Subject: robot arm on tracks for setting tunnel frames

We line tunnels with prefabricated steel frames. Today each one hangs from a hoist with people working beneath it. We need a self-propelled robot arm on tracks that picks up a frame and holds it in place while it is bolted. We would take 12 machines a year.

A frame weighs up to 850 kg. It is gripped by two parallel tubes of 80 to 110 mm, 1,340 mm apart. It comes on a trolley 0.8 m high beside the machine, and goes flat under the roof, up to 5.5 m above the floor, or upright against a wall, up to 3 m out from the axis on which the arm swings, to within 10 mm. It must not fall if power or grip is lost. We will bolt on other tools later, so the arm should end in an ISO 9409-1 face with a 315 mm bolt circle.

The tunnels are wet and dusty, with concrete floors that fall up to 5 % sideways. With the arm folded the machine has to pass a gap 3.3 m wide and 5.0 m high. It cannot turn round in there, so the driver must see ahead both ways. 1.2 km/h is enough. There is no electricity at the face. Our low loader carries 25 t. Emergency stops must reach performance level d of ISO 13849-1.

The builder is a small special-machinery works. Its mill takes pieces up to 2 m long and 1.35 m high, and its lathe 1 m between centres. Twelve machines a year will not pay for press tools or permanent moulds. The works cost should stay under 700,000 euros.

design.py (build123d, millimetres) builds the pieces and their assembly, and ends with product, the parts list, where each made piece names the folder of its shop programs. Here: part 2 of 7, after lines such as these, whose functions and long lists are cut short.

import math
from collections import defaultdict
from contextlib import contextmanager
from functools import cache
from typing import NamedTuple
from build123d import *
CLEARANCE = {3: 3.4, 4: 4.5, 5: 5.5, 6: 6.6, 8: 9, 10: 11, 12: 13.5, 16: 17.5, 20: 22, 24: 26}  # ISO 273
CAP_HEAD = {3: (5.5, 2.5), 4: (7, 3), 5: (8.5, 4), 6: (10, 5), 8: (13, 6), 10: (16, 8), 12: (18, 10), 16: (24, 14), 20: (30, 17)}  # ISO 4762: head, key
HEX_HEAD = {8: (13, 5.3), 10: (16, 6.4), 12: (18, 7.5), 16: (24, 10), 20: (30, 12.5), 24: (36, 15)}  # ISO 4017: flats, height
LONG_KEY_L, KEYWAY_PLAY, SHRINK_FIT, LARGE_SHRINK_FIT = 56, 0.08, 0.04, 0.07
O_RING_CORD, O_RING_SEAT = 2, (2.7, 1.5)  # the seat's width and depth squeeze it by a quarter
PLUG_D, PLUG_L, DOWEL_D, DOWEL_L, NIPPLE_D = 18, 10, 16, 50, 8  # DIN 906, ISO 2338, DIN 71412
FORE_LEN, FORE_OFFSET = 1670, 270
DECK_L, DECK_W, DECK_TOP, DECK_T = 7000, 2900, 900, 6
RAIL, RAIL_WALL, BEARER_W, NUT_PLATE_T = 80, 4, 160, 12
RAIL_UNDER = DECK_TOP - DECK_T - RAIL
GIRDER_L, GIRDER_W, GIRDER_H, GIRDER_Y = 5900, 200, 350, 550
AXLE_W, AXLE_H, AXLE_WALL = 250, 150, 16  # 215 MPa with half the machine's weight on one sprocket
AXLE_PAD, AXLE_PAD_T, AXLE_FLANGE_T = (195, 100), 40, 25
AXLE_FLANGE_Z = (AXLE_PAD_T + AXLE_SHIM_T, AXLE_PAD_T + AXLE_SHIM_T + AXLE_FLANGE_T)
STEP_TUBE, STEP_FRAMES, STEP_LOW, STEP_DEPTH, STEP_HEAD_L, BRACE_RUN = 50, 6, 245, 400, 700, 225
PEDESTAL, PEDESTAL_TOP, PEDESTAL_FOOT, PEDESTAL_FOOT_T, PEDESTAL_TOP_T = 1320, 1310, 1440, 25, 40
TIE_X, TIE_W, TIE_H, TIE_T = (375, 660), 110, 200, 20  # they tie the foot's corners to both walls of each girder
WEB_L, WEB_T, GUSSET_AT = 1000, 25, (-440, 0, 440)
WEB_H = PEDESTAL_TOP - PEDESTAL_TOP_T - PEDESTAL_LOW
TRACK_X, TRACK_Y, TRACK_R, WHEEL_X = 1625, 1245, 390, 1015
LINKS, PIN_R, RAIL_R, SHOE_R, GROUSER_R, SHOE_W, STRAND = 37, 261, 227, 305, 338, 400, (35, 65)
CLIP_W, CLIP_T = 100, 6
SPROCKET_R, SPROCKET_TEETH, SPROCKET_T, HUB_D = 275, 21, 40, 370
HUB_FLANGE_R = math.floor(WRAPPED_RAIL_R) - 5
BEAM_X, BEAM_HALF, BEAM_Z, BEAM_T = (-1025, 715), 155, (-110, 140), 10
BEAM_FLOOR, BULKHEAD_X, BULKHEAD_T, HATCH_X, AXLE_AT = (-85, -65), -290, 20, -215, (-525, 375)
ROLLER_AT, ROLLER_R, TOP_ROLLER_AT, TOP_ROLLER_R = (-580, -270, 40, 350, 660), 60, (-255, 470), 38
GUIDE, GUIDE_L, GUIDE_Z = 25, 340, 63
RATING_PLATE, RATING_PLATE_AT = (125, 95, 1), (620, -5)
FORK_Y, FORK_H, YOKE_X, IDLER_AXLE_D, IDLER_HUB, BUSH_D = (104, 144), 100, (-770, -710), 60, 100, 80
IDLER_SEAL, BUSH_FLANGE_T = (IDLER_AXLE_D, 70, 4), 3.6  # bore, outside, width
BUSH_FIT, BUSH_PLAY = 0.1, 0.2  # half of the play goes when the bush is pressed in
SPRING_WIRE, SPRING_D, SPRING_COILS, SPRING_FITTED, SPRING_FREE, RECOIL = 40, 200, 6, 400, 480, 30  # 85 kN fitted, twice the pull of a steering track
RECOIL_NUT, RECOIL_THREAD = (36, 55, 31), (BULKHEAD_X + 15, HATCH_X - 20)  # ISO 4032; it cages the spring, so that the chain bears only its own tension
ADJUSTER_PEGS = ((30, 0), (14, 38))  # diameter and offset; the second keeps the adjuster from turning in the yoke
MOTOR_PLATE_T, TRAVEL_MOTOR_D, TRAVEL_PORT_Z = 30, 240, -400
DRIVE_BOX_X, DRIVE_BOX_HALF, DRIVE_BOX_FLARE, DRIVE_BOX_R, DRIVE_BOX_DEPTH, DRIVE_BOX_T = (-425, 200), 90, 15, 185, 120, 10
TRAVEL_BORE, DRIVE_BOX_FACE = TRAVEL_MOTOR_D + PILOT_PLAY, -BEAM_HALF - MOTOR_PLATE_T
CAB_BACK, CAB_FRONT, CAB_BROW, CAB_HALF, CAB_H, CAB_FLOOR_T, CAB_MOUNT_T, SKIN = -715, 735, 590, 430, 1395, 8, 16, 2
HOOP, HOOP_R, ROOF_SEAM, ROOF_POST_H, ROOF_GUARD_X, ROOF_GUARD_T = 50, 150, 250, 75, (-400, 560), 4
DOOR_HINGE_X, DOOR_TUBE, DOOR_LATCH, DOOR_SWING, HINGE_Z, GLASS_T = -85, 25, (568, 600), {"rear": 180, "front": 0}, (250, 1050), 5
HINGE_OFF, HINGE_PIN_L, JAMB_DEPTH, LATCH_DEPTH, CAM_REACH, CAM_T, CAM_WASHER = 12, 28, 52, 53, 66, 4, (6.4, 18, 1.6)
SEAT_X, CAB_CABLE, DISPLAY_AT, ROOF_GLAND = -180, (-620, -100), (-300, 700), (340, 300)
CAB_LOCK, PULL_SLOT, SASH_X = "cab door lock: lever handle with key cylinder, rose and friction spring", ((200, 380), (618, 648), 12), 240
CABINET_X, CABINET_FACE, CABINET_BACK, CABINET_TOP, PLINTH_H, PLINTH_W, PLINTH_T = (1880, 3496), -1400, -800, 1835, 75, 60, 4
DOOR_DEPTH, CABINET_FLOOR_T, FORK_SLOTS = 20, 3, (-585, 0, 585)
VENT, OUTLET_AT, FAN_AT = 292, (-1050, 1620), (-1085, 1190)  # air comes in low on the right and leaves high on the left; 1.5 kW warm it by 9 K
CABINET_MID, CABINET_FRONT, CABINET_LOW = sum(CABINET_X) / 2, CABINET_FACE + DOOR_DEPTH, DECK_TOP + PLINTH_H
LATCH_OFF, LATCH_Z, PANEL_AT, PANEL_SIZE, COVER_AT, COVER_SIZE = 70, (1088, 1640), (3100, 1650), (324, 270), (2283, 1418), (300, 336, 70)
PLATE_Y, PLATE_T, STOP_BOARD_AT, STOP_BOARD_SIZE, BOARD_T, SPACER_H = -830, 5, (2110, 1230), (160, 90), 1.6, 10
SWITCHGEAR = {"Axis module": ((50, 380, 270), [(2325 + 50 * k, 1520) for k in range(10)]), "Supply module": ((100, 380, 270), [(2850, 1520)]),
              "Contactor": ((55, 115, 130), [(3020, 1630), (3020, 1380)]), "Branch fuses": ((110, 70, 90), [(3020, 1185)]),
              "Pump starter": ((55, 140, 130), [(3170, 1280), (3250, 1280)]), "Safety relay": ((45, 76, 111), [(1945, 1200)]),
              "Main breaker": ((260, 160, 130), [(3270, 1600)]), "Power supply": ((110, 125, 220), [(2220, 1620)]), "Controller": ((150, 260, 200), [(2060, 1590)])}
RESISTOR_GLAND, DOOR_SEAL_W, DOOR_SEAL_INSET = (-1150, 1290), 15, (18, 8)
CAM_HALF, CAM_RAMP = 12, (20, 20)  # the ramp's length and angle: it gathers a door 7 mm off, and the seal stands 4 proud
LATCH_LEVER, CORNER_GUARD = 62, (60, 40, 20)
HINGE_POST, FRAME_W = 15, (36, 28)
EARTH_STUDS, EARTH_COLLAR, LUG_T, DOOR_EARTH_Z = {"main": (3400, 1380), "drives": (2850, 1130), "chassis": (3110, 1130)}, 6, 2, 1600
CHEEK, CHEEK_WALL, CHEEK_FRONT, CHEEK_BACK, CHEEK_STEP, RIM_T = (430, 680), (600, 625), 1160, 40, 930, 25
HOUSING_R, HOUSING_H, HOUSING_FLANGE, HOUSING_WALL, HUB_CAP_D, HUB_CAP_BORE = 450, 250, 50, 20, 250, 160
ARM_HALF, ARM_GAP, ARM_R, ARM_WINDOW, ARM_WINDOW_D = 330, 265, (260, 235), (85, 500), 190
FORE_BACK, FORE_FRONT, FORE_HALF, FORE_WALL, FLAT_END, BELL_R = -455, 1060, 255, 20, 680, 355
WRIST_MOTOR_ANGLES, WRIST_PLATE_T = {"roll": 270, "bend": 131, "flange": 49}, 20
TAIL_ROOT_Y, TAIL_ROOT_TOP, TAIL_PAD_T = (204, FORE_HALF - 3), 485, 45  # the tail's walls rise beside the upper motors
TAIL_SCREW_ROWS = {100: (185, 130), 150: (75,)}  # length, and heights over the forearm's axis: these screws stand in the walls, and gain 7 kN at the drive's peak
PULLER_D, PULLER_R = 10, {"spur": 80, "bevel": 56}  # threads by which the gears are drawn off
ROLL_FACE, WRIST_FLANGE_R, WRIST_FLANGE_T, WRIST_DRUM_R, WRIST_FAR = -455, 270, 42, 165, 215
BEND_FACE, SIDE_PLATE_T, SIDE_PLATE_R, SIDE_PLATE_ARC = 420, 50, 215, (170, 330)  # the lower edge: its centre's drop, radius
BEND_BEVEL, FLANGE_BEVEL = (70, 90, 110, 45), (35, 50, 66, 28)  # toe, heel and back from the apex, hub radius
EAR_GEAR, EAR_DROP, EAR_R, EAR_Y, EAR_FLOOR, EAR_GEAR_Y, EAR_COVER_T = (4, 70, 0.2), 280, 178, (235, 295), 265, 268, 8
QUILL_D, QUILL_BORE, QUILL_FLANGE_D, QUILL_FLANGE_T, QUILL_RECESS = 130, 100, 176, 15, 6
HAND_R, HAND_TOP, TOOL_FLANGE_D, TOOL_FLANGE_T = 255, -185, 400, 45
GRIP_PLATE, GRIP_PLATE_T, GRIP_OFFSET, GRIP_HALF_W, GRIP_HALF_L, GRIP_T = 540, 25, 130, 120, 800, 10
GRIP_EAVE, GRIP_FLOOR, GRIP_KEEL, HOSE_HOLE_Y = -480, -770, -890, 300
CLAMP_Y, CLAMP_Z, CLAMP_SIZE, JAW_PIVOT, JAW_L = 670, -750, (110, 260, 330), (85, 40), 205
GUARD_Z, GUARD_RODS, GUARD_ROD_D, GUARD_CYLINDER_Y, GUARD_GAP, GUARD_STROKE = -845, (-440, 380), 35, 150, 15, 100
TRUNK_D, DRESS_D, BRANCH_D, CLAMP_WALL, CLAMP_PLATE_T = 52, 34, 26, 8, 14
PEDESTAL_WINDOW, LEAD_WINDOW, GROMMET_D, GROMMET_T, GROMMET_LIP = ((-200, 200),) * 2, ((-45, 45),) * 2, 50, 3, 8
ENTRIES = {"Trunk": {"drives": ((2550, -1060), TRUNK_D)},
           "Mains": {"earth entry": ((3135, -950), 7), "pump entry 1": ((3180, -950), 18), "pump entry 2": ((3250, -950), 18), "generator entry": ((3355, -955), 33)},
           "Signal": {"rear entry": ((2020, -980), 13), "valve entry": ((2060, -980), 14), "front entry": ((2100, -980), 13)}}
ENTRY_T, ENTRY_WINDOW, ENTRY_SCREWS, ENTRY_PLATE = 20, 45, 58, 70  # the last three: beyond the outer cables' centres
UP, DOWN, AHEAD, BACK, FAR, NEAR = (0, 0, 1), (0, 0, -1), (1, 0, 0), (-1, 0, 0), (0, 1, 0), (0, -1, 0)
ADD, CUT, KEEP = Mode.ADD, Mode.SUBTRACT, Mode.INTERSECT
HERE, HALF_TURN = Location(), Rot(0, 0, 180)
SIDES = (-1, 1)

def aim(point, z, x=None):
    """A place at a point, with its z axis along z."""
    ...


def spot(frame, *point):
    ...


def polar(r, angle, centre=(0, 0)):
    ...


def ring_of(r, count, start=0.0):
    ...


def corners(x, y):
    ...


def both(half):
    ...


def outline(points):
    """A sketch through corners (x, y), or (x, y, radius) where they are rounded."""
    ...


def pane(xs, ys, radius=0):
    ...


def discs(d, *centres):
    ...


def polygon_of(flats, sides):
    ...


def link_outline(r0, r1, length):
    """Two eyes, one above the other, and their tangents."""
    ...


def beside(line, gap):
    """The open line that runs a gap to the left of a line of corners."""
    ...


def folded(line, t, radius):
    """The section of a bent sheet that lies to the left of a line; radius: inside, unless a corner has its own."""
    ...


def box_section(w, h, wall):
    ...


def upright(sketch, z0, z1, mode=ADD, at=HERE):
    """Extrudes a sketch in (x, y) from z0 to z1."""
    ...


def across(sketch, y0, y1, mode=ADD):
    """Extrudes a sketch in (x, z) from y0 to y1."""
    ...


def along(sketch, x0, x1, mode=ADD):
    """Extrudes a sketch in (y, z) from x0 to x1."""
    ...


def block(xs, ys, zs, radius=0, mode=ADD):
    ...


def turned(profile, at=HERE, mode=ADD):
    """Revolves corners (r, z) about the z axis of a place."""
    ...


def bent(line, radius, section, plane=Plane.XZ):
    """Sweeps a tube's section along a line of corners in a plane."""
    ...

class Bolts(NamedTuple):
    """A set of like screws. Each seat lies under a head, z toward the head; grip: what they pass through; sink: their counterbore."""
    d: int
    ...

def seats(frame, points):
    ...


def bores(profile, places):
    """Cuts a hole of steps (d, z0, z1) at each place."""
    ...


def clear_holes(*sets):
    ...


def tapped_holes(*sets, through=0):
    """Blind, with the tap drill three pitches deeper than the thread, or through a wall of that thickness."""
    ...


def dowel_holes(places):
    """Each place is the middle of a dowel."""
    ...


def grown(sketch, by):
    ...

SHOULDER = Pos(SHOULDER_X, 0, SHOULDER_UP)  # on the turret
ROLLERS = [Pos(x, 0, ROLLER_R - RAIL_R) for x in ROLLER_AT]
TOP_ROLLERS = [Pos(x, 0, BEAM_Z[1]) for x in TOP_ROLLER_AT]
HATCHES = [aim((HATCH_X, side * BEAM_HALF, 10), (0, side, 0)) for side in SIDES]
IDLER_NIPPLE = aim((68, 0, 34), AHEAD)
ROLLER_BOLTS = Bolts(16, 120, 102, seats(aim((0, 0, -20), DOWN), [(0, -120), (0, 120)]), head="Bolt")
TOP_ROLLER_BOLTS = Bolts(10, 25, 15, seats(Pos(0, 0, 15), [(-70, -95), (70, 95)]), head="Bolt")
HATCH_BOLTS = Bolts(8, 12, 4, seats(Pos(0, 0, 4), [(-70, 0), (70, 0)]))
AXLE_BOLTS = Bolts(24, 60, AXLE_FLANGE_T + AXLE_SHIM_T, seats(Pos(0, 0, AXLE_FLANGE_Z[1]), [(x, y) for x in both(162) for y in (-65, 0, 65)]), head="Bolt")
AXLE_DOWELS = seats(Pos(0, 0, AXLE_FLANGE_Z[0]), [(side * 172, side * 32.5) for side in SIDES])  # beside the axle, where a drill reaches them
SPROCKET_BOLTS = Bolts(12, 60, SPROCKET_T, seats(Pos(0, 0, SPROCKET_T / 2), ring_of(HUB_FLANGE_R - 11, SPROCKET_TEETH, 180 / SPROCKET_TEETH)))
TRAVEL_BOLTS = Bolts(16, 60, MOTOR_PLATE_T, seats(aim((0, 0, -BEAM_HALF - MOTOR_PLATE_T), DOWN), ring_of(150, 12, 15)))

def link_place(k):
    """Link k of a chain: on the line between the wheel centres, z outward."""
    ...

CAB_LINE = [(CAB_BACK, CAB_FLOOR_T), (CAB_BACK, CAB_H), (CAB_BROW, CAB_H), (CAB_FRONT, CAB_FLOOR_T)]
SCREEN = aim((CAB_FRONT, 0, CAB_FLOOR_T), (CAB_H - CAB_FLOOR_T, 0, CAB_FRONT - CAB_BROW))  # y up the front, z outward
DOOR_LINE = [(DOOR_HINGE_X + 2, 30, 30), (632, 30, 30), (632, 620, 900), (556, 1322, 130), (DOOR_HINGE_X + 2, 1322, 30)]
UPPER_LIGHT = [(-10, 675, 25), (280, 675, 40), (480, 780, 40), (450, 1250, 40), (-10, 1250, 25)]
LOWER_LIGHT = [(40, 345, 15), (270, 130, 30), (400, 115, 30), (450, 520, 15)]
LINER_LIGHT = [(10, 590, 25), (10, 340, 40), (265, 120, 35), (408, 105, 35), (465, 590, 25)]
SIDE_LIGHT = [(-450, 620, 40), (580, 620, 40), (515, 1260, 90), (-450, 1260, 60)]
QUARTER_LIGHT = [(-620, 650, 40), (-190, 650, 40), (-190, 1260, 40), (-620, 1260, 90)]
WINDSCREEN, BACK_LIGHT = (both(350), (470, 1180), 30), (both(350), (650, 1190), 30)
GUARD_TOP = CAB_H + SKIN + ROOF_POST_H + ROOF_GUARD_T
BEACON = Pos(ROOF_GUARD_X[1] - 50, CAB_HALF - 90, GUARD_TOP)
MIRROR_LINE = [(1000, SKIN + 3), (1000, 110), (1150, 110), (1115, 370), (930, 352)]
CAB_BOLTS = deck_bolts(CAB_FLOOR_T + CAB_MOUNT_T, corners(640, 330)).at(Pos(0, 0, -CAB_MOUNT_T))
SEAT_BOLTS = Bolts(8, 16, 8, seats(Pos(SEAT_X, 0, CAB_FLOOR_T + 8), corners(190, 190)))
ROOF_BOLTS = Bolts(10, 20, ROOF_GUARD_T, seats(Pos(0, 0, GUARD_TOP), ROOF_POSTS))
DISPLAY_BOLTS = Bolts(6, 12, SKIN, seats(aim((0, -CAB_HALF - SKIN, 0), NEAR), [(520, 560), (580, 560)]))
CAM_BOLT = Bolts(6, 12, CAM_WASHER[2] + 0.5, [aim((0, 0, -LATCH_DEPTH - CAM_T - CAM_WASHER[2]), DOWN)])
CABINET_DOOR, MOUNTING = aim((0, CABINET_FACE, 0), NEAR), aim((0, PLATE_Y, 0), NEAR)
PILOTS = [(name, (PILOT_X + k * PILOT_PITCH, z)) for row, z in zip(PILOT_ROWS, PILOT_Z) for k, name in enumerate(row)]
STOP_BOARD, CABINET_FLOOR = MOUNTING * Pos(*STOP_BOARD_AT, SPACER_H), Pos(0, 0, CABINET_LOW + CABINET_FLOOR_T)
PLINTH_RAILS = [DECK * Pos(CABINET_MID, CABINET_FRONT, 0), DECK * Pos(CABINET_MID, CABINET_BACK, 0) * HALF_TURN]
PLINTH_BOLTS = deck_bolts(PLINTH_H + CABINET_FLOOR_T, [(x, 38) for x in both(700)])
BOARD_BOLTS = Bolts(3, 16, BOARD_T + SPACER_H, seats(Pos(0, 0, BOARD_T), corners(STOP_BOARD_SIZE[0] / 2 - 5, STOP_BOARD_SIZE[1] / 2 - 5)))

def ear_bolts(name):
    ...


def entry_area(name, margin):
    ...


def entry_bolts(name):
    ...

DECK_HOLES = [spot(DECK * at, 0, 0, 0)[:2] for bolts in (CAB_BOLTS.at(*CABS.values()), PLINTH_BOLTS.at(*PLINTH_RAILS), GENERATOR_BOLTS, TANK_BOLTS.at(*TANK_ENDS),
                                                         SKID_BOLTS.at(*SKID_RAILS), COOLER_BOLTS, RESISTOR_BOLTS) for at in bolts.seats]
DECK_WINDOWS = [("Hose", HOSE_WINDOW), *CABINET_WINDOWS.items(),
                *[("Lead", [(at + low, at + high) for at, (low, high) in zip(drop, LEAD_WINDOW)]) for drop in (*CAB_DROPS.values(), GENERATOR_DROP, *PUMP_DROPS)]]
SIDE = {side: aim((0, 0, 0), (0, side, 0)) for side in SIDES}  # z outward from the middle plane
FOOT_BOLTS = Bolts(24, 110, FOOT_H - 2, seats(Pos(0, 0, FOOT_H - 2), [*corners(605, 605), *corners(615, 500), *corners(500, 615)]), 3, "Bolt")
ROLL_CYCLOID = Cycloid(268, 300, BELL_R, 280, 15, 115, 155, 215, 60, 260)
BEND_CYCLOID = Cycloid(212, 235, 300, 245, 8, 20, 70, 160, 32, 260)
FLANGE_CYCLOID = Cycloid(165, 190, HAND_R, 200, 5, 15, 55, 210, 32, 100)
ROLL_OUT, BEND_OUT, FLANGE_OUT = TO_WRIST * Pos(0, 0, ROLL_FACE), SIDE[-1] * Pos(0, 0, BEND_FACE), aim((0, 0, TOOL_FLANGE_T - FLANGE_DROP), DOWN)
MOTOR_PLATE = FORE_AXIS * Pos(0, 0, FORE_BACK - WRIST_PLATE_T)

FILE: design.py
ROLL_DOWELS, BEND_DOWELS = seats(HERE, ring_of(245, 2, 180 / 32)), seats(HERE, ring_of(110, 2))
HAND_DOWELS = seats(HERE, [polar(281, 270 + angle, (0, -SIDE_PLATE_ARC[0])) for angle in both(42)])
HAND_HOLES = [(x, y) for y in (-18, 0, 18) for x in range(-36, 37, 18)]
ANGLE_FOOT = FLANGE_OUT.position.Z + FLANGE_CYCLOID.length + EAR_DROP  # the angle gearbox's foot, from its input axis

WRIST_PLATE_BOLTS = Bolts(12, 40, WRIST_PLATE_T, seats(Rot(0, 180, 0), [(-120, 248), (0, 248), (120, 248), (-125, -262), (125, -262)]))
TAIL_BOLTS = [Bolts(20, length, length - 35, seats(MOTOR_PLATE * Pos(0, 0, WRIST_PLATE_T + 35 - length) * Rot(0, 180, 0), [(y, z) for y in both(half) for z in rows]), sink)
              for length, rows, half, sink in ((100, (-195, -120, -45), 165, 0), *[(*row, sum(TAIL_ROOT_Y) / 2, 90) for row in TAIL_SCREW_ROWS.items()])]
ROLL_CASE_BOLTS = Bolts(12, 50, 27, seats(Pos(0, 0, 27 - ROLL_CYCLOID.back), ring_of(332, 40, 4.5)), 13)
BEVEL_PULLER = Bolts(PULLER_D, 16, 0, seats(aim((0, 0, BEND_BEVEL[0]), DOWN), ring_of(PULLER_R["bevel"], 2, 90)))
QUILL_BOLTS = Bolts(8, 25, QUILL_FLANGE_T, seats(Pos(0, 0, QUILL_FLANGE_T), ring_of(QUILL_FLANGE_D / 2 - 12, 8)))
WRIST_BOLTS = Bolts(12, 60, WRIST_FLANGE_T, seats(Pos(0, 0, WRIST_FLANGE_T), ring_of(245, 32)))
BEND_CASE_BOLTS = Bolts(12, 60, 37, seats(Pos(0, 0, 37 - BEND_CYCLOID.back), ring_of(277, 36, 5)), 13)
SIDE_PLATE_BOLTS = Bolts(12, 60, 37, seats(Pos(0, 0, 37), ring_of(190, 24) + ring_of(155, 18, 10)), SIDE_PLATE_T - 37)
HAND_BOLTS = Bolts(12, 60, 37, seats(Pos(0, 0, 37), [polar(r, 270 + (k - 5.5) * pitch, (0, -SIDE_PLATE_ARC[0])) for r, pitch in ((302, 7), (260, 8.4)) for k in range(12)]), SIDE_PLATE_T - 37)
CARTRIDGE_BOLTS = Bolts(8, 20, 6, seats(Pos(0, 0, WRIST_FAR + 6), ring_of(76, 6)), 9)
EAR_COVER_BOLTS = Bolts(8, 20, EAR_COVER_T, seats(SIDE[1] * Pos(0, 0, EAR_Y[1] + EAR_COVER_T), [polar(EAR_R - 13, turn + a, (0, z)) for z, turn in ((0, 180), (EAR_DROP, 0)) for a in (0, 60, 120, 180)]))
FLANGE_CASE_BOLTS = Bolts(12, 50, 27, seats(Pos(0, 0, 27 - FLANGE_CYCLOID.back), ring_of(232, 36, 5)), 13)
ANGLE_BOLTS = Bolts(10, 25, 12, seats(Pos(0, 0, ANGLE_FOOT + 12), corners(75, 35)))
TOOL_FLANGE_BOLTS = Bolts(16, 60, 28, seats(Pos(0, 0, 28), ring_of(115, 12, 15)), TOOL_FLANGE_T - 28)
TOOL_BOLTS = Bolts(20, 60, GRIP_PLATE_T, seats(aim((0, 0, -GRIP_PLATE_T), DOWN), ring_of(157.5, 8, 22.5)))  # ISO 9409-1, 315 circle
TOOL_DOWEL = (-157.5, 0)

# ---- Gripper
GRIP = Pos(GRIP_OFFSET, 0, 0)
CLAMPS = [Pos(GRIP_HALF_W, y, CLAMP_Z) for y in both(CLAMP_Y)]
GUARD = aim((GRIP_HALF_W, 0, GUARD_Z), AHEAD)  # x along the gripper, z outward
GRIP_VALVE = aim((GRIP_HALF_W, 0, -330), AHEAD)
HOSE_HOLES = [(-30 * side, HOSE_HOLE_Y * side) for side in SIDES]
DRIVER_HOLES = [(x, y) for x, y, _ in (at.position for at in TOOL_BOLTS.within(GRIP).seats) if abs(x) < GRIP_HALF_W]  # under the tool screws inside the frame
CAMERA = aim((0, 0, GRIP_FLOOR), DOWN)
CLAMP_BOLTS = Bolts(10, 110, 100, seats(aim((100, 0, 200), AHEAD), corners(95, 70)), CLAMP_SIZE[0] - 100)
CYLINDER_BOLTS = Bolts(8, 25, GRIP_T, seats(Pos(GUARD_CYLINDER_Y, 0, 0), corners(26, 26)))
GUARD_BOLT = Bolts(12, 45, 25, [Pos(GUARD_CYLINDER_Y, 0, GUARD_GAP + 25)])
GRIP_VALVE_BOLTS = Bolts(8, 20, 10, seats(Pos(0, 0, 10), corners(165, 60)))
CAMERA_BOLTS = Bolts(6, 16, 6, seats(Pos(0, 0, 6), corners(75, 50)))

# ---- Cable clamps: x along the cable, z out of the face that carries them
TURRET_CLAMP = aim((-TRUNK_D / 2 - CLAMP_WALL, 0, 95), AHEAD, UP)
CHEEK_CLAMP = SHOULDER * Rot(0, 145, 0) * aim((492, CHEEK[0] - 4, 0), NEAR) * Rot(0, 0, 120)
HOUSING_CLAMP = Pos(380, 0, HOUSING_H - 6)
ARM_CLAMP = aim((110, ARM_HALF + 15, 720), FAR, UP) * Rot(0, 0, -15)
FORE_CLAMPS = [aim((0, ARM_HALF + 15, 430), FAR), Pos(900, 0, FORE_OFFSET) * Rot(-10, 0, 0) * Pos(0, 0, BELL_R + 2)]
EAR_CLAMP, GRIP_CLAMP = aim((0, EAR_Y[1] + EAR_COVER_T, 0), FAR, DOWN), aim((GRIP_HALF_W, 0, -70), AHEAD, DOWN)


def clamp_bolts(d):
    high = d + 2 * CLAMP_WALL
    return Bolts(8, 5 * math.ceil(high / 5) + 10, high, seats(Pos(0, 0, high), [(0, y) for y in both(37)]))


# ======== Standard parts
@cache
def make_screw(d, length):
    head, key = CAP_HEAD[d]
    with BuildPart() as part:
        turned([(0, -length), (d / 2, -length), (d / 2, 0), (head / 2, 0), (head / 2, d), (0, d)])
        upright(polygon_of(key, 6), 0.45 * d, d, CUT)
    return part.part


@cache
def make_bolt(d, length):
    flats, height = HEX_HEAD[d]
    with BuildPart() as part:
        upright(discs(d), -length, 0)
        upright(polygon_of(flats, 6), 0, height)
    return part.part


@cache
def make_nut(d, flats, height):
    with BuildPart() as part:
        upright(polygon_of(flats, 6) - discs(d), 0, height)
    return part.part


@cache
def make_bearing_ring(size, inner, pressed=True):
    bore, outside, width = size
    land, race = (bore / 2 + (outside - bore) * share + (0 if inner else 0.05) for share in (0.2, 0.35))
    seat = (bore - pressed * (0.015 if bore <= 100 else 0.05) if inner else outside) / 2
    shoulder = land if inner else race - 1
    low, high = width / 4 + 0.05 * inner, width * 3 / 4 - 0.05 * inner
    with BuildPart() as part:
        turned([(seat, 0), (shoulder, 0), (shoulder, low), (race, low), (race, high), (shoulder, high), (shoulder, width), (seat, width)])
    return part.part


@cache
def make_o_ring(bore):
    with BuildPart() as part:
        Torus((bore + O_RING_CORD) / 2, O_RING_CORD / 2)
    return part.part


@cache
def make_screw_plug():
    with BuildPart() as part:
        upright(discs(PLUG_D), -PLUG_L, 0)
        upright(polygon_of(8, 6), -5, 0, CUT)
    return part.part


@cache
def make_breather():
    with BuildPart() as part:
        turned([(0, -PLUG_L), (PLUG_D / 2, -PLUG_L), (PLUG_D / 2, 10), (11, 10), (11, 18, 3), (0, 18)])
        upright(polygon_of(22, 6), 0, 7)
    return part.part


@cache
def make_dowel():
    with BuildPart() as part:
        upright(discs(DOWEL_D), 0, DOWEL_L)
        chamfer(part.edges().filter_by(GeomType.CIRCLE), 1.6)
    return part.part


@cache
def make_plain_ring(size):
    bore, outside, width = size
    with BuildPart() as part:
        upright(discs(outside) - discs(bore), 0, width)
    return part.part


# ======== Deck
@cache
def make_girder():
    with BuildPart() as part:
        along(box_section(GIRDER_W, GIRDER_H, 8), *both(GIRDER_L / 2))
    return part.part


@cache
def make_cross_axle():
    with BuildPart() as part:
        across(box_section(AXLE_W, AXLE_H, AXLE_WALL), *both(TRACK_Y - BEAM_HALF - AXLE_FLANGE_Z[1]))
    return part.part


@cache
def make_axle_flange():
    with BuildPart() as part:
        block(both(AXLE_PAD[0]), both(AXLE_PAD[1]), AXLE_FLANGE_Z, 15)
        upright(discs(30), *AXLE_FLANGE_Z, CUT)  # vents the axle
        clear_holes(AXLE_BOLTS)
        dowel_holes(AXLE_DOWELS)
    return part.part


@cache
def make_axle_shim():
    with BuildPart() as part:
        block(both(AXLE_PAD[0]), both(AXLE_PAD[1]), (AXLE_PAD_T, AXLE_FLANGE_Z[0]), 15)
        clear_holes(AXLE_BOLTS)
        bores([(DOWEL_D + 4, *both(DOWEL_L / 2))], AXLE_DOWELS)
    return part.part


@cache
def make_cross_beam():
    with BuildPart() as part:
        across(box_section(RAIL, RAIL, RAIL_WALL), *both(DECK_W / 2 - RAIL))
    return part.part


@cache
def make_pedestal_bearer():
    with BuildPart() as part:
        across(box_section(BEARER_W, RAIL, 6), *both(DECK_W / 2 - RAIL))
    return part.part


@cache
def make_edge_rail():
    with BuildPart() as part:
        along(box_section(RAIL, RAIL, RAIL_WALL), *both(DECK_L / 4))
    return part.part


@cache
def make_deck_bracket():
    reach, depth = DECK_W / 2 - GIRDER_Y - GIRDER_W / 2 - 10, 280
    with BuildPart() as part:
        along(outline([(0, 0), (reach, 0), (reach, -25), (60, -depth), (0, -depth)]), -6, 6)
    return part.part


def deck_plate(sx, sy):
    """A quarter of the deck, with the holes for what stands on it."""
    with BuildPart() as part:
        block((0, sx * DECK_L / 2), (0, sy * DECK_W / 2), (-DECK_T, 0))
        upright(discs(CLEARANCE[12], *[(x, y) for x, y in DECK_HOLES if x * sx > 0 and y * sy > 0]), -DECK_T, 0, CUT)
        block(both(PEDESTAL_FOOT / 2), both(PEDESTAL_FOOT / 2), (-DECK_T, 0), 38, CUT)
        for _, (xs, ys) in DECK_WINDOWS:
            block(xs, ys, (-DECK_T, 0), 20, CUT)
    return part.part


@cache
def make_cabinet_deck_plate():
    return deck_plate(1, -1)


@cache
def make_front_cab_deck_plate():
    return deck_plate(1, 1)


@cache
def make_rear_cab_deck_plate():
    return deck_plate(-1, -1)


@cache
def make_generator_deck_plate():
    return deck_plate(-1, 1)


@cache
def make_nut_plate():
    with BuildPart() as part:
        upright(pane(both(28), both(27), 5) - discs(12), 0, NUT_PLATE_T)
    return part.part


def step_tube(length):
    with BuildPart() as part:
        upright(box_section(STEP_TUBE, STEP_TUBE, 3), 0, length)
    return part.part


@cache
def make_step_head():
    return step_tube(STEP_HEAD_L)


@cache
def make_step_post():
    return step_tube(RAIL_UNDER - STEP_LOW - 2 * STEP_TUBE)


@cache
def make_step_rung():
    return step_tube(STEP_DEPTH - 2 * STEP_TUBE)


@cache
def make_step_rail():
    return step_tube(DECK_W)


@cache
def make_step_brace():
    half = BRACE_RUN / math.sqrt(2)
    with BuildPart() as part:
        upright(box_section(STEP_TUBE, STEP_TUBE, 3), *both(half + STEP_TUBE))
        across(outline([(-half, 0), (STEP_TUBE, -half - STEP_TUBE), (STEP_TUBE, half + STEP_TUBE)]), *both(STEP_TUBE), KEEP)
    return part.part


@cache
def make_pedestal_foot():
    with BuildPart() as part:
        upright(pane(both(PEDESTAL_FOOT / 2), both(PEDESTAL_FOOT / 2), 40) - pane(*PEDESTAL_WINDOW, 20), -PEDESTAL_FOOT_T, 0)
    return part.part


@cache
def make_pedestal_tie():
    with BuildPart() as part:
        across(outline([(-TIE_W / 2, 0), (-TIE_W / 2, -TIE_H, 30), (TIE_W / 2, -TIE_H, 30), (TIE_W / 2, 0)]), *both(TIE_T / 2))
    return part.part


@cache
def make_pedestal_web():
    with BuildPart() as part:
        across(pane(both(WEB_L / 2), (0, WEB_H)) - discs(220, (-220, WEB_H / 2), (220, WEB_H / 2)), *both(WEB_T / 2))
    return part.part


@cache
def make_pedestal_gusset():
    reach = (PEDESTAL - WEB_L - WEB_T) / 2 - 7.5
    with BuildPart() as part:
        along(outline([(0, 0), (70, 0), (reach, 140), (reach, WEB_H), (0, WEB_H)]), *both(WEB_T / 2))
    return part.part


@cache
def make_pedestal_top():
    with BuildPart() as part:
        upright(pane(both(PEDESTAL / 2), both(PEDESTAL / 2), 40) - pane(both(WEB_L / 2 - 50), both(WEB_L / 2 - 50), 200), -PEDESTAL_TOP_T, 0)
        tapped_holes(FOOT_BOLTS, through=PEDESTAL_TOP_T)
    return part.part


# ======== Track unit
@cache
def make_track_beam():
    low, top = BEAM_Z
    with BuildPart() as part:
        along(folded([(BEAM_HALF, low), (BEAM_HALF, top), (-BEAM_HALF, top), (-BEAM_HALF, low)], BEAM_T, 24), *BEAM_X)
        block((BEAM_X[0] - 20, -740), both(72), (top - BEAM_T, top), 10, CUT)  # for the idler
        across(pane((HATCH_X - 50, HATCH_X + 50), (-40, 60), 20), *both(BEAM_HALF), CUT)  # to the grease valve
        tapped_holes(TOP_ROLLER_BOLTS.at(*TOP_ROLLERS), HATCH_BOLTS.at(*HATCHES), through=BEAM_T)
    return part.part


@cache
def make_beam_floor():
    with BuildPart() as part:
        block((-720, BEAM_X[1]), both(BEAM_HALF - BEAM_T), BEAM_FLOOR)
        block((BEAM_X[0], BULKHEAD_X), both(82), BEAM_FLOOR, 8, CUT)  # for the spring
        tapped_holes(ROLLER_BOLTS.at(*ROLLERS), through=BEAM_FLOOR[1] - BEAM_FLOOR[0])
    return part.part


@cache
def make_beam_bulkhead():
    half, top = BEAM_HALF - BEAM_T, BEAM_Z[1] - BEAM_T
    with BuildPart() as part:
        along(outline([(-half, BEAM_FLOOR[1]), (half, BEAM_FLOOR[1]), (half, top, 30), (-half, top, 30)]) - discs(41), 0, BULKHEAD_T)
    return part.part


@cache
def make_idler_guide():
    with BuildPart() as part:
        block((0, GUIDE_L), both(GUIDE / 2), both(GUIDE / 2))
    return part.part


@cache
def make_axle_pad():
    with BuildPart() as part:
        block(both(AXLE_PAD[0]), both(AXLE_PAD[1]), (0, AXLE_PAD_T), 15)
        tapped_holes(AXLE_BOLTS, through=AXLE_PAD_T)
        dowel_holes(AXLE_DOWELS)
    return part.part


def drive_box_line(inset=0):
    """The corners of the box round the travel motor, with their radii on the band's outside or inside."""
    back, nose = DRIVE_BOX_X
    high = DRIVE_BOX_HALF + (nose - back) * math.tan(math.radians(DRIVE_BOX_FLARE))
    return [(back, -DRIVE_BOX_HALF, 34 - inset), (nose, -high, DRIVE_BOX_R - inset), (nose, high, DRIVE_BOX_R - inset), (back, DRIVE_BOX_HALF, 34 - inset)]


@cache
def make_drive_plate():
    with BuildPart() as part:
        upright(grown(outline(drive_box_line()), 10) - discs(TRAVEL_BORE), DRIVE_BOX_FACE, -BEAM_HALF)
        clear_holes(TRAVEL_BOLTS)
    return part.part


@cache
def make_drive_band():
    back = DRIVE_BOX_X[0]
    with BuildPart() as part:
        upright(folded([(back, -1), *drive_box_line(DRIVE_BOX_T), (back, 1)], DRIVE_BOX_T, 0), DRIVE_BOX_FACE - DRIVE_BOX_DEPTH, DRIVE_BOX_FACE)
    return part.part


@cache
def make_drive_cheek():
    face = DRIVE_BOX_FACE - DRIVE_BOX_DEPTH
    with BuildPart() as part:
        upright(grown(outline(drive_box_line()), -3) - discs(340), face - DRIVE_BOX_T, face)  # the window clears the motor's screws
    return part.part


@cache
def make_grease_hatch():
    with BuildPart() as part:
        block(both(88), both(65), (0, HATCH_BOLTS.grip), 15)
        clear_holes(HATCH_BOLTS)
    return part.part


@cache
def make_rating_plate():
    wide, high, t = RATING_PLATE
    with BuildPart() as part:
        block(both(wide / 2), both(high / 2), (0, t), 4)
    return part.part


@cache
def make_sprocket():
    with BuildPart() as part:
        upright(discs(2 * SPROCKET_R) - discs(HUB_D + 0.2), *both(SPROCKET_T / 2))
        upright(discs(62, *ring_of(PIN_R + 10, SPROCKET_TEETH)), *both(SPROCKET_T / 2), CUT)
        clear_holes(SPROCKET_BOLTS)
    return part.part


def idler_casting(stock=0):
    tread, hub, seat = RAIL_R - 0.02, IDLER_HUB + stock, BUSH_D / 2 - stock
    half = [(44, 45), (seat, 45), (seat, hub), (58, hub), (62, 12, 10), (198, 12, 10), (202, 66), (tread, 66), (tread, 32), (237, 29)]
    with BuildPart() as part:
        turned([*half, (238, 0), *[(point[0], -point[1], *point[2:]) for point in half[::-1]]])
        upright(discs(64, *ring_of(130, 6)), -20, 20, CUT)
        upright(discs(20), -15, 0, at=IDLER_NIPPLE)
    return part.part


@cache
def make_idler():
    with BuildPart() as part:
        add(idler_casting())
        bores([(NIPPLE_D, 0, -30)], [IDLER_NIPPLE])  # to the grease room between the bushes
    return part.part


@cache
def make_grease_nipple():
    with BuildPart() as part:
        turned([(0, -8), (4, -8), (4, 3), (2.5, 6), (3.25, 8), (2, 10), (0, 10)])
        upright(polygon_of(9, 6), 0, 3)
    return part.part


@cache
def make_idler_bush():
    bore, seat = (IDLER_AXLE_D + LARGE_SHRINK_FIT + BUSH_PLAY) / 2, (BUSH_D + BUSH_FIT) / 2
    recess, floor = IDLER_SEAL[1] / 2, BUSH_FLANGE_T - IDLER_SEAL[2] - 1
    with BuildPart() as part:
        turned([(bore, -50), (seat - 1, -50), (seat, -48), (seat, 0), (48, 0), (48, BUSH_FLANGE_T), (recess + 0.5, BUSH_FLANGE_T), (recess, BUSH_FLANGE_T - 1),
                (recess, floor), (bore, floor)])
    return part.part


@cache
def make_idler_axle():
    with BuildPart() as part:
        upright(discs(IDLER_AXLE_D + LARGE_SHRINK_FIT), *both(FORK_Y[1] - 1))
        chamfer(part.edges().filter_by(GeomType.CIRCLE), 1)
    return part.part


@cache
def make_yoke_fork():
    with BuildPart() as part:
        upright(pane((-60, YOKE_X[0] + WHEEL_X), both(FORK_H / 2)) - discs(IDLER_AXLE_D), *FORK_Y)
    return part.part


@cache
def make_yoke_plate():
    with BuildPart() as part:
        along(pane(both(FORK_Y[1] - 14), both(FORK_H / 2 - 5)) - [discs(d, (y, 0)) for d, y in ADJUSTER_PEGS], *YOKE_X)
    return part.part


@cache
def make_grease_cylinder():
    seat, stop, (start, end) = BULKHEAD_X - SPRING_FITTED, BULKHEAD_X - RECOIL, RECOIL_THREAD
    guide = SPRING_D / 2 - SPRING_WIRE - 4
    with BuildPart() as part:
        turned([(0, YOKE_X[1]), (50, YOKE_X[1]), (SPRING_D / 2 + 1, seat - 12), (SPRING_D / 2 + 1, seat), (guide, seat),
                (guide, stop), (20, stop), (20, start), (RECOIL_NUT[0] / 2, start), (RECOIL_NUT[0] / 2, end), (9, end), (9, HATCH_X), (0, HATCH_X)])
        for d, y in ADJUSTER_PEGS:
            upright(discs(d - 0.4, (y, 0)), *YOKE_X)
    return part.part


@cache
def make_recoil_spring():
    with BuildPart() as part:
        upright(discs(SPRING_D) - discs(SPRING_D - 2 * SPRING_WIRE), 0, SPRING_FITTED)
    return part.part

@cache
def make_track_roller():
    half = [(0, 100), (30, 100), (30, 92), (70, 92), (72, 70), (ROLLER_R, 67), (ROLLER_R, 30), (48, 25)]
    with BuildPart() as part:
        turned([*half, *[(r, -z) for r, z in half[::-1]]], aim((0, 0, 0), FAR))
        for side in SIDES:
            block(both(36), (side * 98, side * 140), (-20, BEAM_FLOOR[0] + RAIL_R - ROLLER_R), 8)
        clear_holes(ROLLER_BOLTS)
    return part.part


@cache
def make_top_roller():
    axis = (0, RAIL_R - TOP_ROLLER_R - BEAM_Z[1])
    with BuildPart() as part:
        across(discs(2 * TOP_ROLLER_R, axis), -80, 80)
        for side in SIDES:
            across(discs(94, axis) + pane(both(88), (0, TOP_ROLLER_BOLTS.grip)), side * 78, side * 112)
        clear_holes(TOP_ROLLER_BOLTS)
    return part.part


@cache
def make_travel_motor():
    body = TRAVEL_MOTOR_D / 2
    with BuildPart() as part:
        turned([(0, -330), (body, -330, 15), (body, -BEAM_HALF), (175, -BEAM_HALF), (175, -110), (150, -95), (150, -61), (110, -61), (110, 20),
                (130, 20), (130, 80), (0, 80)])
        block(both(80), both(55), (TRAVEL_PORT_Z, -330), 8)  # counterbalance valve
        tapped_holes(TRAVEL_BOLTS)
    return part.part


@cache
def make_travel_hub():
    hub, seat = HUB_D / 2, -SPROCKET_T / 2
    with BuildPart() as part:
        turned([(110.1, -60), (HUB_FLANGE_R, -60), (HUB_FLANGE_R, seat), (hub, seat), (hub, 150, 10), (hub - 18, 150), (hub - 20, 156), (0, 156), (0, 80.1),
                (130.1, 80.1), (130.1, 19.9), (110.1, 19.9)])
        upright(discs(22, (0, 110), (0, -110)), 152, 156, CUT)  # oil plugs
        tapped_holes(SPROCKET_BOLTS)
    return part.part


@cache
def make_track_chain():
    half = 73
    grousers = [point for x in (42, 0, -42) for point in ((x + 8, SHOE_R + 10), (x + 5, GROUSER_R), (x - 5, GROUSER_R), (x - 8, SHOE_R + 10))]
    places = [link_place(k) for k in range(LINKS)]
    pins = [spot(link_place(k + 0.5), 0, 0, PIN_R)[::2] for k in range(LINKS)]
    with BuildPart() as shoe:
        across(outline([(-half, SHOE_R), (half, SHOE_R), (half, SHOE_R + 10), *grousers, (-half, SHOE_R + 10)]), *both(SHOE_W / 2))
        for side in SIDES:
            block(both(45), (side * STRAND[0], side * STRAND[1]), (PIN_R + 15, SHOE_R))
    with BuildSketch() as strand:
        SlotCenterToCenter(2 * WHEEL_X, 2 * (PIN_R + 29))
        SlotCenterToCenter(2 * WHEEL_X, 2 * RAIL_R, mode=CUT)
    with BuildPart() as part:
        for side in SIDES:
            across(strand.sketch, side * STRAND[0], side * STRAND[1])
        across(discs(42, *[pin for pin in pins if pin[0] < WHEEL_X - 150]), *both(STRAND[1] + 4))
        across((discs(2 * PIN_R + 50, (WHEEL_X, 0)) - discs(2 * SPROCKET_R + 0.6, (WHEEL_X, 0))) & pane((WHEEL_X, 2 * WHEEL_X), both(TRACK_R)), *both(STRAND[0]))
        add([at * shoe.part for at in places])
    return part.part


@cache
def make_pad_clip():
    half, top, low = SHOE_W / 2 + CLIP_T, GROUSER_R + CLIP_T, SHOE_R - 21
    with BuildPart() as part:
        along(outline([(half, low), (half, top, 8), (-half, top, 8), (-half, low), (CLIP_T - half, low), (CLIP_T - half, GROUSER_R),
                       (half - CLIP_T, GROUSER_R), (half - CLIP_T, low)]), *both(CLIP_W / 2))
        for side in SIDES:
            for x in both(24):
                across(Pos(x, SHOE_R + 3) * polygon_of(19, 6), side * half, side * (half + 8))  # its clamping bolts
    return part.part


@cache
def make_track_pad():
    low = GROUSER_R + CLIP_T
    with BuildPart() as part:
        loft([Pos(0, 0, low) * pane(both(66), both(SHOE_W / 2)), Pos(0, 0, TRACK_R) * pane(both(38), both(SHOE_W / 2 - 60))])
    return part.part


# ======== Door fittings: z outward from the door's face
@cache
def make_hinge_pin_leaf(hand):
    with BuildPart() as part:
        across(discs(20) + pane((-30, -2), (-HINGE_OFF, -7)), -50 * hand, 0)
        across(discs(11.9), 0, HINGE_PIN_L * hand)
        block((-16, -11), (-50 * hand, -10 * hand), both(HINGE_OFF))  # stops the door at 180 degrees
    return part.part


@cache
def make_hinge_eye_leaf(hand):
    with BuildPart() as part:
        across(discs(20) + pane((2, 16), (-HINGE_OFF, -7)), 0, 50 * hand)
        across(discs(12), 0, (HINGE_PIN_L + 1) * hand, CUT)
    return part.part


@cache
def make_latch_body(rose):
    with BuildPart() as part:
        block(*rose, (0, 10), 5)
        upright(discs(22), -35, 0)
        bores([(17.1, 10, 2), (12.1, 2, -35)], [HERE])
    return part.part


@cache
def make_latch_spindle():
    with BuildPart() as part:
        turned([(0, 13), (8.5, 13), (8.5, 2), (6, 2), (6, -35), (9, -35), (9, -LATCH_DEPTH), (0, -LATCH_DEPTH)])
        upright(polygon_of(9, 4), 0.5 - LATCH_DEPTH - CAM_T, -LATCH_DEPTH)
        block(both(1), both(5), (7, 13), mode=CUT)
        tapped_holes(CAM_BOLT)
    return part.part


@cache
def make_latch_handle():
    with BuildPart() as part:
        add(make_latch_spindle())
        upright(discs(17), 7, 14)
        block(both(11), (-12, LATCH_LEVER), (14, 21), 6)
        turned([(7, 20), (8, 20), (8, 21), (7, 21)], mode=CUT)  # key cylinder
        block(both(1), both(5), (16, 21), mode=CUT)
    return part.part


@cache
def make_latch_cam():
    """Its leading edge is bent to a ramp, which draws the door onto its seal."""
    run, rise = polar(*CAM_RAMP)
    with BuildPart() as part:
        along(folded([(CAM_HALF, -LATCH_DEPTH), (-CAM_HALF, -LATCH_DEPTH), (-CAM_HALF - run, -LATCH_DEPTH - rise)], CAM_T, 5), -12, CAM_REACH)
        upright(polygon_of(9.2, 4), -LATCH_DEPTH - CAM_T, -LATCH_DEPTH, CUT)
    return part.part


@cache
def make_door_handle():
    with BuildPart() as part:
        add(make_latch_spindle())
        upright(discs(17), 7, 14)
        upright(HALF_TURN * link_outline(13, 9, 85), 14, 22)
    return part.part


@cache
def make_door_cam():
    """Its tail is the handle inside the cab."""
    with BuildPart() as part:
        across(folded([(CAM_REACH, -LATCH_DEPTH), (-80, -LATCH_DEPTH), (-80, -LATCH_DEPTH - 40)], CAM_T, 5), *both(12))
        upright(polygon_of(9.2, 4), -LATCH_DEPTH - CAM_T, -LATCH_DEPTH, CUT)
    return part.part


# ======== Cab
@cache
def make_cab_floor():
    with BuildPart() as part:
        upright(pane((CAB_BACK - 4, CAB_FRONT + 6), both(CAB_HALF + 4), 8) - discs(GROMMET_D, CAB_CABLE), 0, CAB_FLOOR_T)
        clear_holes(CAB_BOLTS)
        tapped_holes(SEAT_BOLTS, through=CAB_FLOOR_T)
    return part.part


def hoop_line():
    """The slanted leg stands on the inner edge of its square-cut end."""
    line, lean = beside(CAB_LINE, -HOOP / 2), (CAB_FRONT - CAB_BROW) / (CAB_H - CAB_FLOOR_T)
    foot = Vector(*line[3]) + (Vector(*line[2]) - Vector(*line[3])).normalized() * HOOP * lean
    return [*line[:3], (foot.X, foot.Y)]


@cache
def make_cab_hoop():
    with BuildPart() as part:
        bent(hoop_line(), HOOP_R, box_section(HOOP, HOOP, 3))
    return part.part


@cache
def make_door_post():
    return step_tube(CAB_H - HOOP - CAB_FLOOR_T)


@cache
def make_roof_bow():
    return step_tube(2 * (CAB_HALF - HOOP))


@cache
def make_cab_back():
    with BuildPart() as part:
        across(folded([*CAB_LINE[:2], (ROOF_SEAM, CAB_H)], SKIN, HOOP_R + HOOP / 2 - 2), *both(CAB_HALF - 8))
        along(pane(*BACK_LIGHT), CAB_BACK - SKIN, CAB_BACK, CUT)
    return part.part


@cache
def make_cab_front():
    with BuildPart() as part:
        across(folded([(ROOF_SEAM + 0.5, CAB_H), *CAB_LINE[2:]], SKIN, HOOP_R + HOOP / 2 - 2), *both(CAB_HALF - 8))
        upright(pane(*WINDSCREEN), -1, SKIN + 1, CUT, SCREEN)
        upright(discs(25.4, ROOF_GLAND), CAB_H, CAB_H + SKIN, CUT)
    return part.part


def cab_side():
    (back, _), (_, top), brow, (front, _) = beside(CAB_LINE, -8)
    return outline([(back, CAB_FLOOR_T), (back, top, HOOP_R + 17), (*brow, HOOP_R + 17), (front, CAB_FLOOR_T)])


@cache
def make_window_side():
    with BuildPart() as part:
        across(cab_side() - outline(SIDE_LIGHT), -CAB_HALF - SKIN, -CAB_HALF)
        clear_holes(DISPLAY_BOLTS)
    return part.part


@cache
def make_door_side():
    with BuildPart() as part:
        across(cab_side() - outline(QUARTER_LIGHT) - grown(outline(DOOR_LINE), 4), CAB_HALF, CAB_HALF + SKIN)
    return part.part


@cache
def make_door_skin():
    with BuildPart() as part:
        across(outline(DOOR_LINE) - [outline(UPPER_LIGHT), outline(LOWER_LIGHT), discs(22.2, DOOR_LATCH)], CAB_HALF, CAB_HALF + SKIN)
    return part.part


def door_frame_line():
    return beside([(270, 30), *DOOR_LINE[1:], DOOR_LINE[0], (230, 30)], 36)


@cache
def make_door_frame():
    with BuildPart() as part:
        bent(door_frame_line(), 75, box_section(DOOR_TUBE, DOOR_TUBE, 2))
    return part.part


@cache
def make_door_liner():
    pocket = outline([(450, 110, 12), (535, 110, 12), (535, 350, 12), (485, 400, 12)])
    with BuildPart() as part:
        across(grown(outline(DOOR_LINE), -22) - [outline(UPPER_LIGHT), outline(LINER_LIGHT), pocket, pane(*PULL_SLOT), discs(38, DOOR_LATCH)],
               CAB_HALF - DOOR_TUBE - SKIN, CAB_HALF - DOOR_TUBE)
    return part.part


@cache
def make_glass(light):
    with BuildPart() as part:
        upright(grown(light, 12), 0, GLASS_T)
    return part.part


@cache
def make_window_trim(light):
    with BuildPart() as part:
        upright(grown(light, 24) - grown(light, 12), 0, GLASS_T)
    return part.part


@cache
def make_door_sash():
    """The frame of the door's window, with its middle bar and catch."""
    light, face = outline(UPPER_LIGHT), CAB_HALF - DOOR_TUBE - SKIN
    with BuildPart() as part:
        across(grown(light, 12) - (grown(light, -8) - pane((SASH_X - 9, SASH_X + 9), (0, CAB_H))), face - 4, face)
        across(Pos(SASH_X, 930) * pane((-9, 35), both(30), 6), face - 14, face)
    return part.part


@cache
def make_door_pull():
    slot, face = pane(*PULL_SLOT), CAB_HALF - DOOR_TUBE - SKIN
    with BuildPart() as part:
        across(grown(slot, 6), face - 3, face)
        across(grown(slot, -0.2), face, face + 22)
        across(grown(slot, -2), face - 3, face + 20, CUT)
    return part.part


@cache
def make_cab_door_seal():
    """It fills the gap round the door, and its lip lies on the cab's side, except along the hinges."""
    door = outline(DOOR_LINE)
    with BuildPart() as part:
        across(grown(door, 4) - door, CAB_HALF, CAB_HALF + SKIN)
        across((grown(door, 12) - grown(door, -8)) & pane((DOOR_HINGE_X + 35, CAB_FRONT), (0, CAB_H)), CAB_HALF + SKIN, CAB_HALF + SKIN + 2)
    return part.part


@cache
def make_screen_guard():
    with BuildPart() as part:
        upright(pane(both(375), (445, 1045), 15) - [pane((x, x + 108), (y, y + 175), 5) for x in range(-354, 300, 120) for y in range(470, 900, 187)], SKIN, SKIN + 6)
    return part.part


@cache
def make_kick_mat():
    with BuildPart() as part:
        block(both(375), (10, 450), (-3, 0))
    return part.part


@cache
def make_roof_post():
    with BuildPart() as part:
        upright(discs(20), 0, ROOF_POST_H)
        tapped_holes(ROOF_BOLTS._replace(seats=[Pos(0, 0, ROOF_POST_H + ROOF_GUARD_T)]))
    return part.part


@cache
def make_roof_guard():
    under, half = GUARD_TOP - ROOF_GUARD_T, CAB_HALF - 5
    with BuildPart() as part:
        along(folded([(-half, under - 32), (-half, under), (half, under), (half, under - 32)], ROOF_GUARD_T, 5), *ROOF_GUARD_X)
        clear_holes(ROOF_BOLTS)
        bores([(22.4, 0, -ROOF_GUARD_T)], [BEACON])
    return part.part


@cache
def make_beacon():
    with BuildPart() as part:
        turned([(0, -35), (11, -35), (11, 0), (45, 0), (45, 30), (40, 30), (36, 115, 25), (0, 115)])
    return part.part


def grab_line():
    return [(190, SKIN), (190, 85), (950, 85), (950, SKIN)]


@cache
def make_grab_rail():
    with BuildPart() as part:
        bent(grab_line(), 45, discs(22) - discs(18))
    return part.part


@cache
def make_mirror_foot():
    at, top = MIRROR_LINE[0]
    with BuildPart() as part:
        block((at - 20, at + 70), both(15), (SKIN, top), 8)
    return part.part


@cache
def make_mirror_arm():
    with BuildPart() as part:
        bent(MIRROR_LINE, 40, discs(16) - discs(10))
    return part.part


@cache
def make_mirror():
    with BuildPart() as part:
        along(pane(both(80), (-40, 200), 45), -22, 22)
        fillet(part.faces().sort_by(Axis.X)[-1].edges(), 12)
        upright(discs(16), -40, 0, CUT)
    return part.part


@cache
def make_seat():
    floor = CAB_FLOOR_T
    with BuildPart() as part:
        block((SEAT_X - 210, SEAT_X + 210), both(210), (floor, floor + SEAT_BOLTS.grip), 15)
        block((SEAT_X - 170, SEAT_X + 170), both(170), (floor, 290), 30)
        across(Pos(SEAT_X, 0) * outline([(-170, 290), (270, 290, 30), (270, 400, 45), (-140, 380, 40), (-230, 980, 40), (-325, 965, 40), (-240, 290, 30)]), -175, 175)
        for y in both(235):
            block((SEAT_X - 120, SEAT_X + 330), (y - 60, y + 60), (300, 470), 25)
            turned([(0, 0), (38, 0), (12, 50), (12, 80), (22, 100), (20, 170, 12), (0, 170)], Pos(SEAT_X + 260, y, 470))
        turned([(0, 0), (11, 0), (11, 14), (20, 14), (20, 26, 6), (0, 26)], Pos(SEAT_X + 120, -235, 470))
        clear_holes(SEAT_BOLTS)
    return part.part


@cache
def make_cab_display():
    y, z = DISPLAY_AT
    with BuildPart() as part:
        block((505, 595), (-CAB_HALF, 25 - CAB_HALF), (540, 580))
        block((535, 565), (-CAB_HALF, y + 20), (545, 575))
        block((535, 565), (y - 20, y + 20), (545, z))
        along(pane((y - 105, y + 105), (z - 85, z + 85), 10), 500, 540)
        along(pane((y - 92, y + 92), (z - 70, z + 70)), 500, 502, CUT)
        tapped_holes(DISPLAY_BOLTS)
    return part.part


# ======== Control cabinet
@cache
def make_plinth_rail():
    with BuildPart() as part:
        along(folded([(PLINTH_W, PLINTH_H), (0, PLINTH_H), (0, 0), (PLINTH_W, 0)], PLINTH_T, 5), *both(CABINET_X[1] - CABINET_MID - 6))
        for x in FORK_SLOTS:
            across(pane((x - 55, x + 55), (22, PLINTH_H - 22), 4), 0, PLINTH_T, CUT)
        clear_holes(PLINTH_BOLTS)
    return part.part


@cache
def make_plinth_spacer():
    return make_plain_ring((14, 22, PLINTH_H - 2 * PLINTH_T))


@cache
def make_plinth_end():
    with BuildPart() as part:
        block(both(3), (CABINET_FRONT, CABINET_BACK), (DECK_TOP, CABINET_LOW))
    return part.part


@cache
def make_cabinet_floor():
    with BuildPart() as part:
        upright(pane(CABINET_X, (CABINET_FRONT, CABINET_BACK), 4) - [pane(*entry_area(name, ENTRY_WINDOW), 10) for name in ENTRIES], CABINET_LOW, CABINET_LOW + CABINET_FLOOR_T)
        clear_holes(PLINTH_BOLTS.at(*PLINTH_RAILS))
        tapped_holes(*[entry_bolts(name).at(CABINET_FLOOR) for name in ENTRIES], through=CABINET_FLOOR_T)
    return part.part


@cache
def make_entry_plate(name):
    with BuildPart() as part:
        upright(pane(*entry_area(name, ENTRY_PLATE), 8) - [discs(d, at) for at, d in ENTRIES[name].values()], 0, ENTRY_T)
        clear_holes(entry_bolts(name))
    return part.part


@cache
def make_cabinet_shell():
    left, right = CABINET_X
    with BuildPart() as part:
        upright(folded([(right, CABINET_FRONT), (right, CABINET_BACK), (left, CABINET_BACK), (left, CABINET_FRONT)], SKIN, 2), CABINET_LOW + CABINET_FLOOR_T, CABINET_TOP - SKIN)
        for at, span in ((OUTLET_AT, (left, left + SKIN)), (FAN_AT, (right - SKIN, right))):
            along(Pos(*at) * pane(both(VENT / 2), both(VENT / 2), 2), *span, CUT)
        along(discs(25.4, RESISTOR_GLAND), left, left + SKIN, CUT)
    return part.part


@cache
def make_cabinet_roof():
    with BuildPart() as part:
        block(CABINET_X, (CABINET_FRONT, CABINET_BACK), (CABINET_TOP - SKIN, CABINET_TOP), 4)
    return part.part


@cache
def make_cabinet_frame():
    (left, right), low, top = CABINET_X, CABINET_LOW + CABINET_FLOOR_T, CABINET_TOP - SKIN
    stile, rail = FRAME_W
    openings = [pane(span, (low + rail, top - rail), 15) for span in ((left + stile, CABINET_MID - stile), (CABINET_MID + stile, right - stile))]
    with BuildPart() as part:
        across(pane((left + SKIN, right - SKIN), (low, top)) - openings, CABINET_FRONT, CABINET_FRONT + SKIN)
    return part.part


@cache
def make_mullion():
    with BuildPart() as part:
        upright(box_section(60, JAMB_DEPTH - DOOR_DEPTH - SKIN, 2), CABINET_LOW + CABINET_FLOOR_T, CABINET_TOP - SKIN)
    return part.part


@cache
def make_hinge_post():
    # Spreads the hinges' load along the sheet of door and shell
    with BuildPart() as part:
        upright(box_section(HINGE_POST, HINGE_POST, 2), CABINET_LOW + 10, CABINET_TOP - 10)
    return part.part


def cabinet_door(side, cut_outs):
    """A tray with four folded edges."""
    (left, right), low, top = sorted((CABINET_MID + 2 * side, CABINET_X[side > 0])), CABINET_LOW, CABINET_TOP
    with BuildPart() as part:
        upright(folded([(left, CABINET_FRONT), (left, CABINET_FACE), (right, CABINET_FACE), (right, CABINET_FRONT)], SKIN, 2), low + 5, top - 5)
        along(folded([(CABINET_FRONT, top), (CABINET_FACE, top), (CABINET_FACE, low), (CABINET_FRONT, low)], SKIN, 2), left + 5, right - 5)
        across(cut_outs + discs(22.2, *[(CABINET_MID + side * LATCH_OFF, z) for z in LATCH_Z]), CABINET_FACE, CABINET_FACE + SKIN, CUT)
    return part.part


@cache
def make_switch_door():
    return cabinet_door(-1, discs(22.4, *[at for _, at in PILOTS]))  # IEC 60947-5-1, 22 mm


@cache
def make_screen_door():
    return cabinet_door(1, Pos(*PANEL_AT) * pane(*[both(size / 2 - 11.8) for size in PANEL_SIZE], 2))


@cache
def make_door_seal():
    x, y = (CABINET_X[1] - CABINET_MID - 2) / 2 - DOOR_SEAL_INSET[0], (CABINET_TOP - CABINET_LOW) / 2 - DOOR_SEAL_INSET[1]
    with BuildPart() as part:
        upright(pane(both(x), both(y)) - pane(both(x - DOOR_SEAL_W), both(y - DOOR_SEAL_W)), -DOOR_DEPTH - 0.5, -SKIN)
    return part.part


@cache
def make_corner_guard():
    wide, high, deep = CORNER_GUARD
    with BuildPart() as part:
        block((-wide, 0), (-high, 0), (0, deep), 5)
    return part.part


@cache
def make_earth_stud():
    with BuildPart() as part:
        turned([(0, 0), (15, 0), (15, 2), (9, EARTH_COLLAR), (4, EARTH_COLLAR), (4, EARTH_COLLAR + 12), (0, EARTH_COLLAR + 12)])
    return part.part


@cache
def make_mounting_plate():
    low, top, wall = CABINET_LOW + 125, CABINET_TOP - 50, CABINET_BACK - SKIN
    with BuildPart() as part:
        along(folded([(wall, top), (PLATE_Y, top), (PLATE_Y, low), (wall, low)], PLATE_T, 6), CABINET_X[0] + 40, CABINET_X[1] - 40)
        tapped_holes(*[ear_bolts(name).at(*seats(MOUNTING, points)) for name, (_, points) in SWITCHGEAR.items()], BOARD_BOLTS.at(STOP_BOARD), through=PLATE_T)
    return part.part


@cache
def make_switchgear(name):
    wide, high, deep = SWITCHGEAR[name][0]
    with BuildPart() as part:
        block(both(wide / 2), both(high / 2), (0, deep), 3)
        block(both(15), both(high / 2 + 20), (0, 3), 4)
        block(both(wide / 2 - 10), (high / 2 - 50, high / 2 - 15), (deep - 2, deep), mode=CUT)
        clear_holes(ear_bolts(name))
    return part.part


@cache
def make_stop_board():
    with BuildPart() as part:
        block(*[both(size / 2) for size in STOP_BOARD_SIZE], (0, BOARD_T))
        bores([(3.2, 0, -BOARD_T)], BOARD_BOLTS.seats)
    return part.part


@cache
def make_pilot_device(head):
    with BuildPart() as part:
        turned([(0, -35), (11, -35), (11, 0), (14.5, 0), (14.5, 3), *head])
    return part.part


@cache
def make_touch_panel():
    with BuildPart() as part:
        block(*[both(size / 2) for size in PANEL_SIZE], (0, 7), 5)
        block(*[both(size / 2 - 12) for size in PANEL_SIZE], (-50, 0), 3)
        block(*[both(size / 2 - 12) for size in PANEL_SIZE], (5, 7), mode=CUT)
    return part.part


@cache
def make_pendant_box():
    wide, high, deep = COVER_SIZE
    with BuildPart() as part:
        block(both(wide / 2 - 3), both(high / 2 - 3), (0, deep - 15), 3)
        block(both(wide / 2), both(high / 2), (deep - 15, deep), 4)
        block(both(wide / 2 - 6), both(high / 2 - 6), (0, deep - 2), mode=CUT)
        block((-62, 58), both(88), (0, deep), 4, CUT)
        block((-116, -94), both(42), (deep, deep + 8), 8)
        for y in both(105):
            across(discs(10, (wide / 2 + 2, deep - 10)), y - 22, y + 22)
    return part.part


@cache
def make_vent(depth):
    half = VENT // 2
    with BuildPart() as part:
        block(both(half + 15), both(half + 15), (0, 8), 8)
        block(both(half - 0.2), both(half - 0.2), (-depth, 0), 3)
        for y in range(11 - half, half - 20, 15):
            block(both(half - 10), (y, y + 11), (-depth, 8), mode=CUT)
    return part.part


@cache
def make_cable_gland():
    with BuildPart() as part:
        turned([(5.3, -12), (12.6, -12), (12.6, 0), (17, 0), (17, 6), (12, 22), (5.3, 22)])
    return part.part
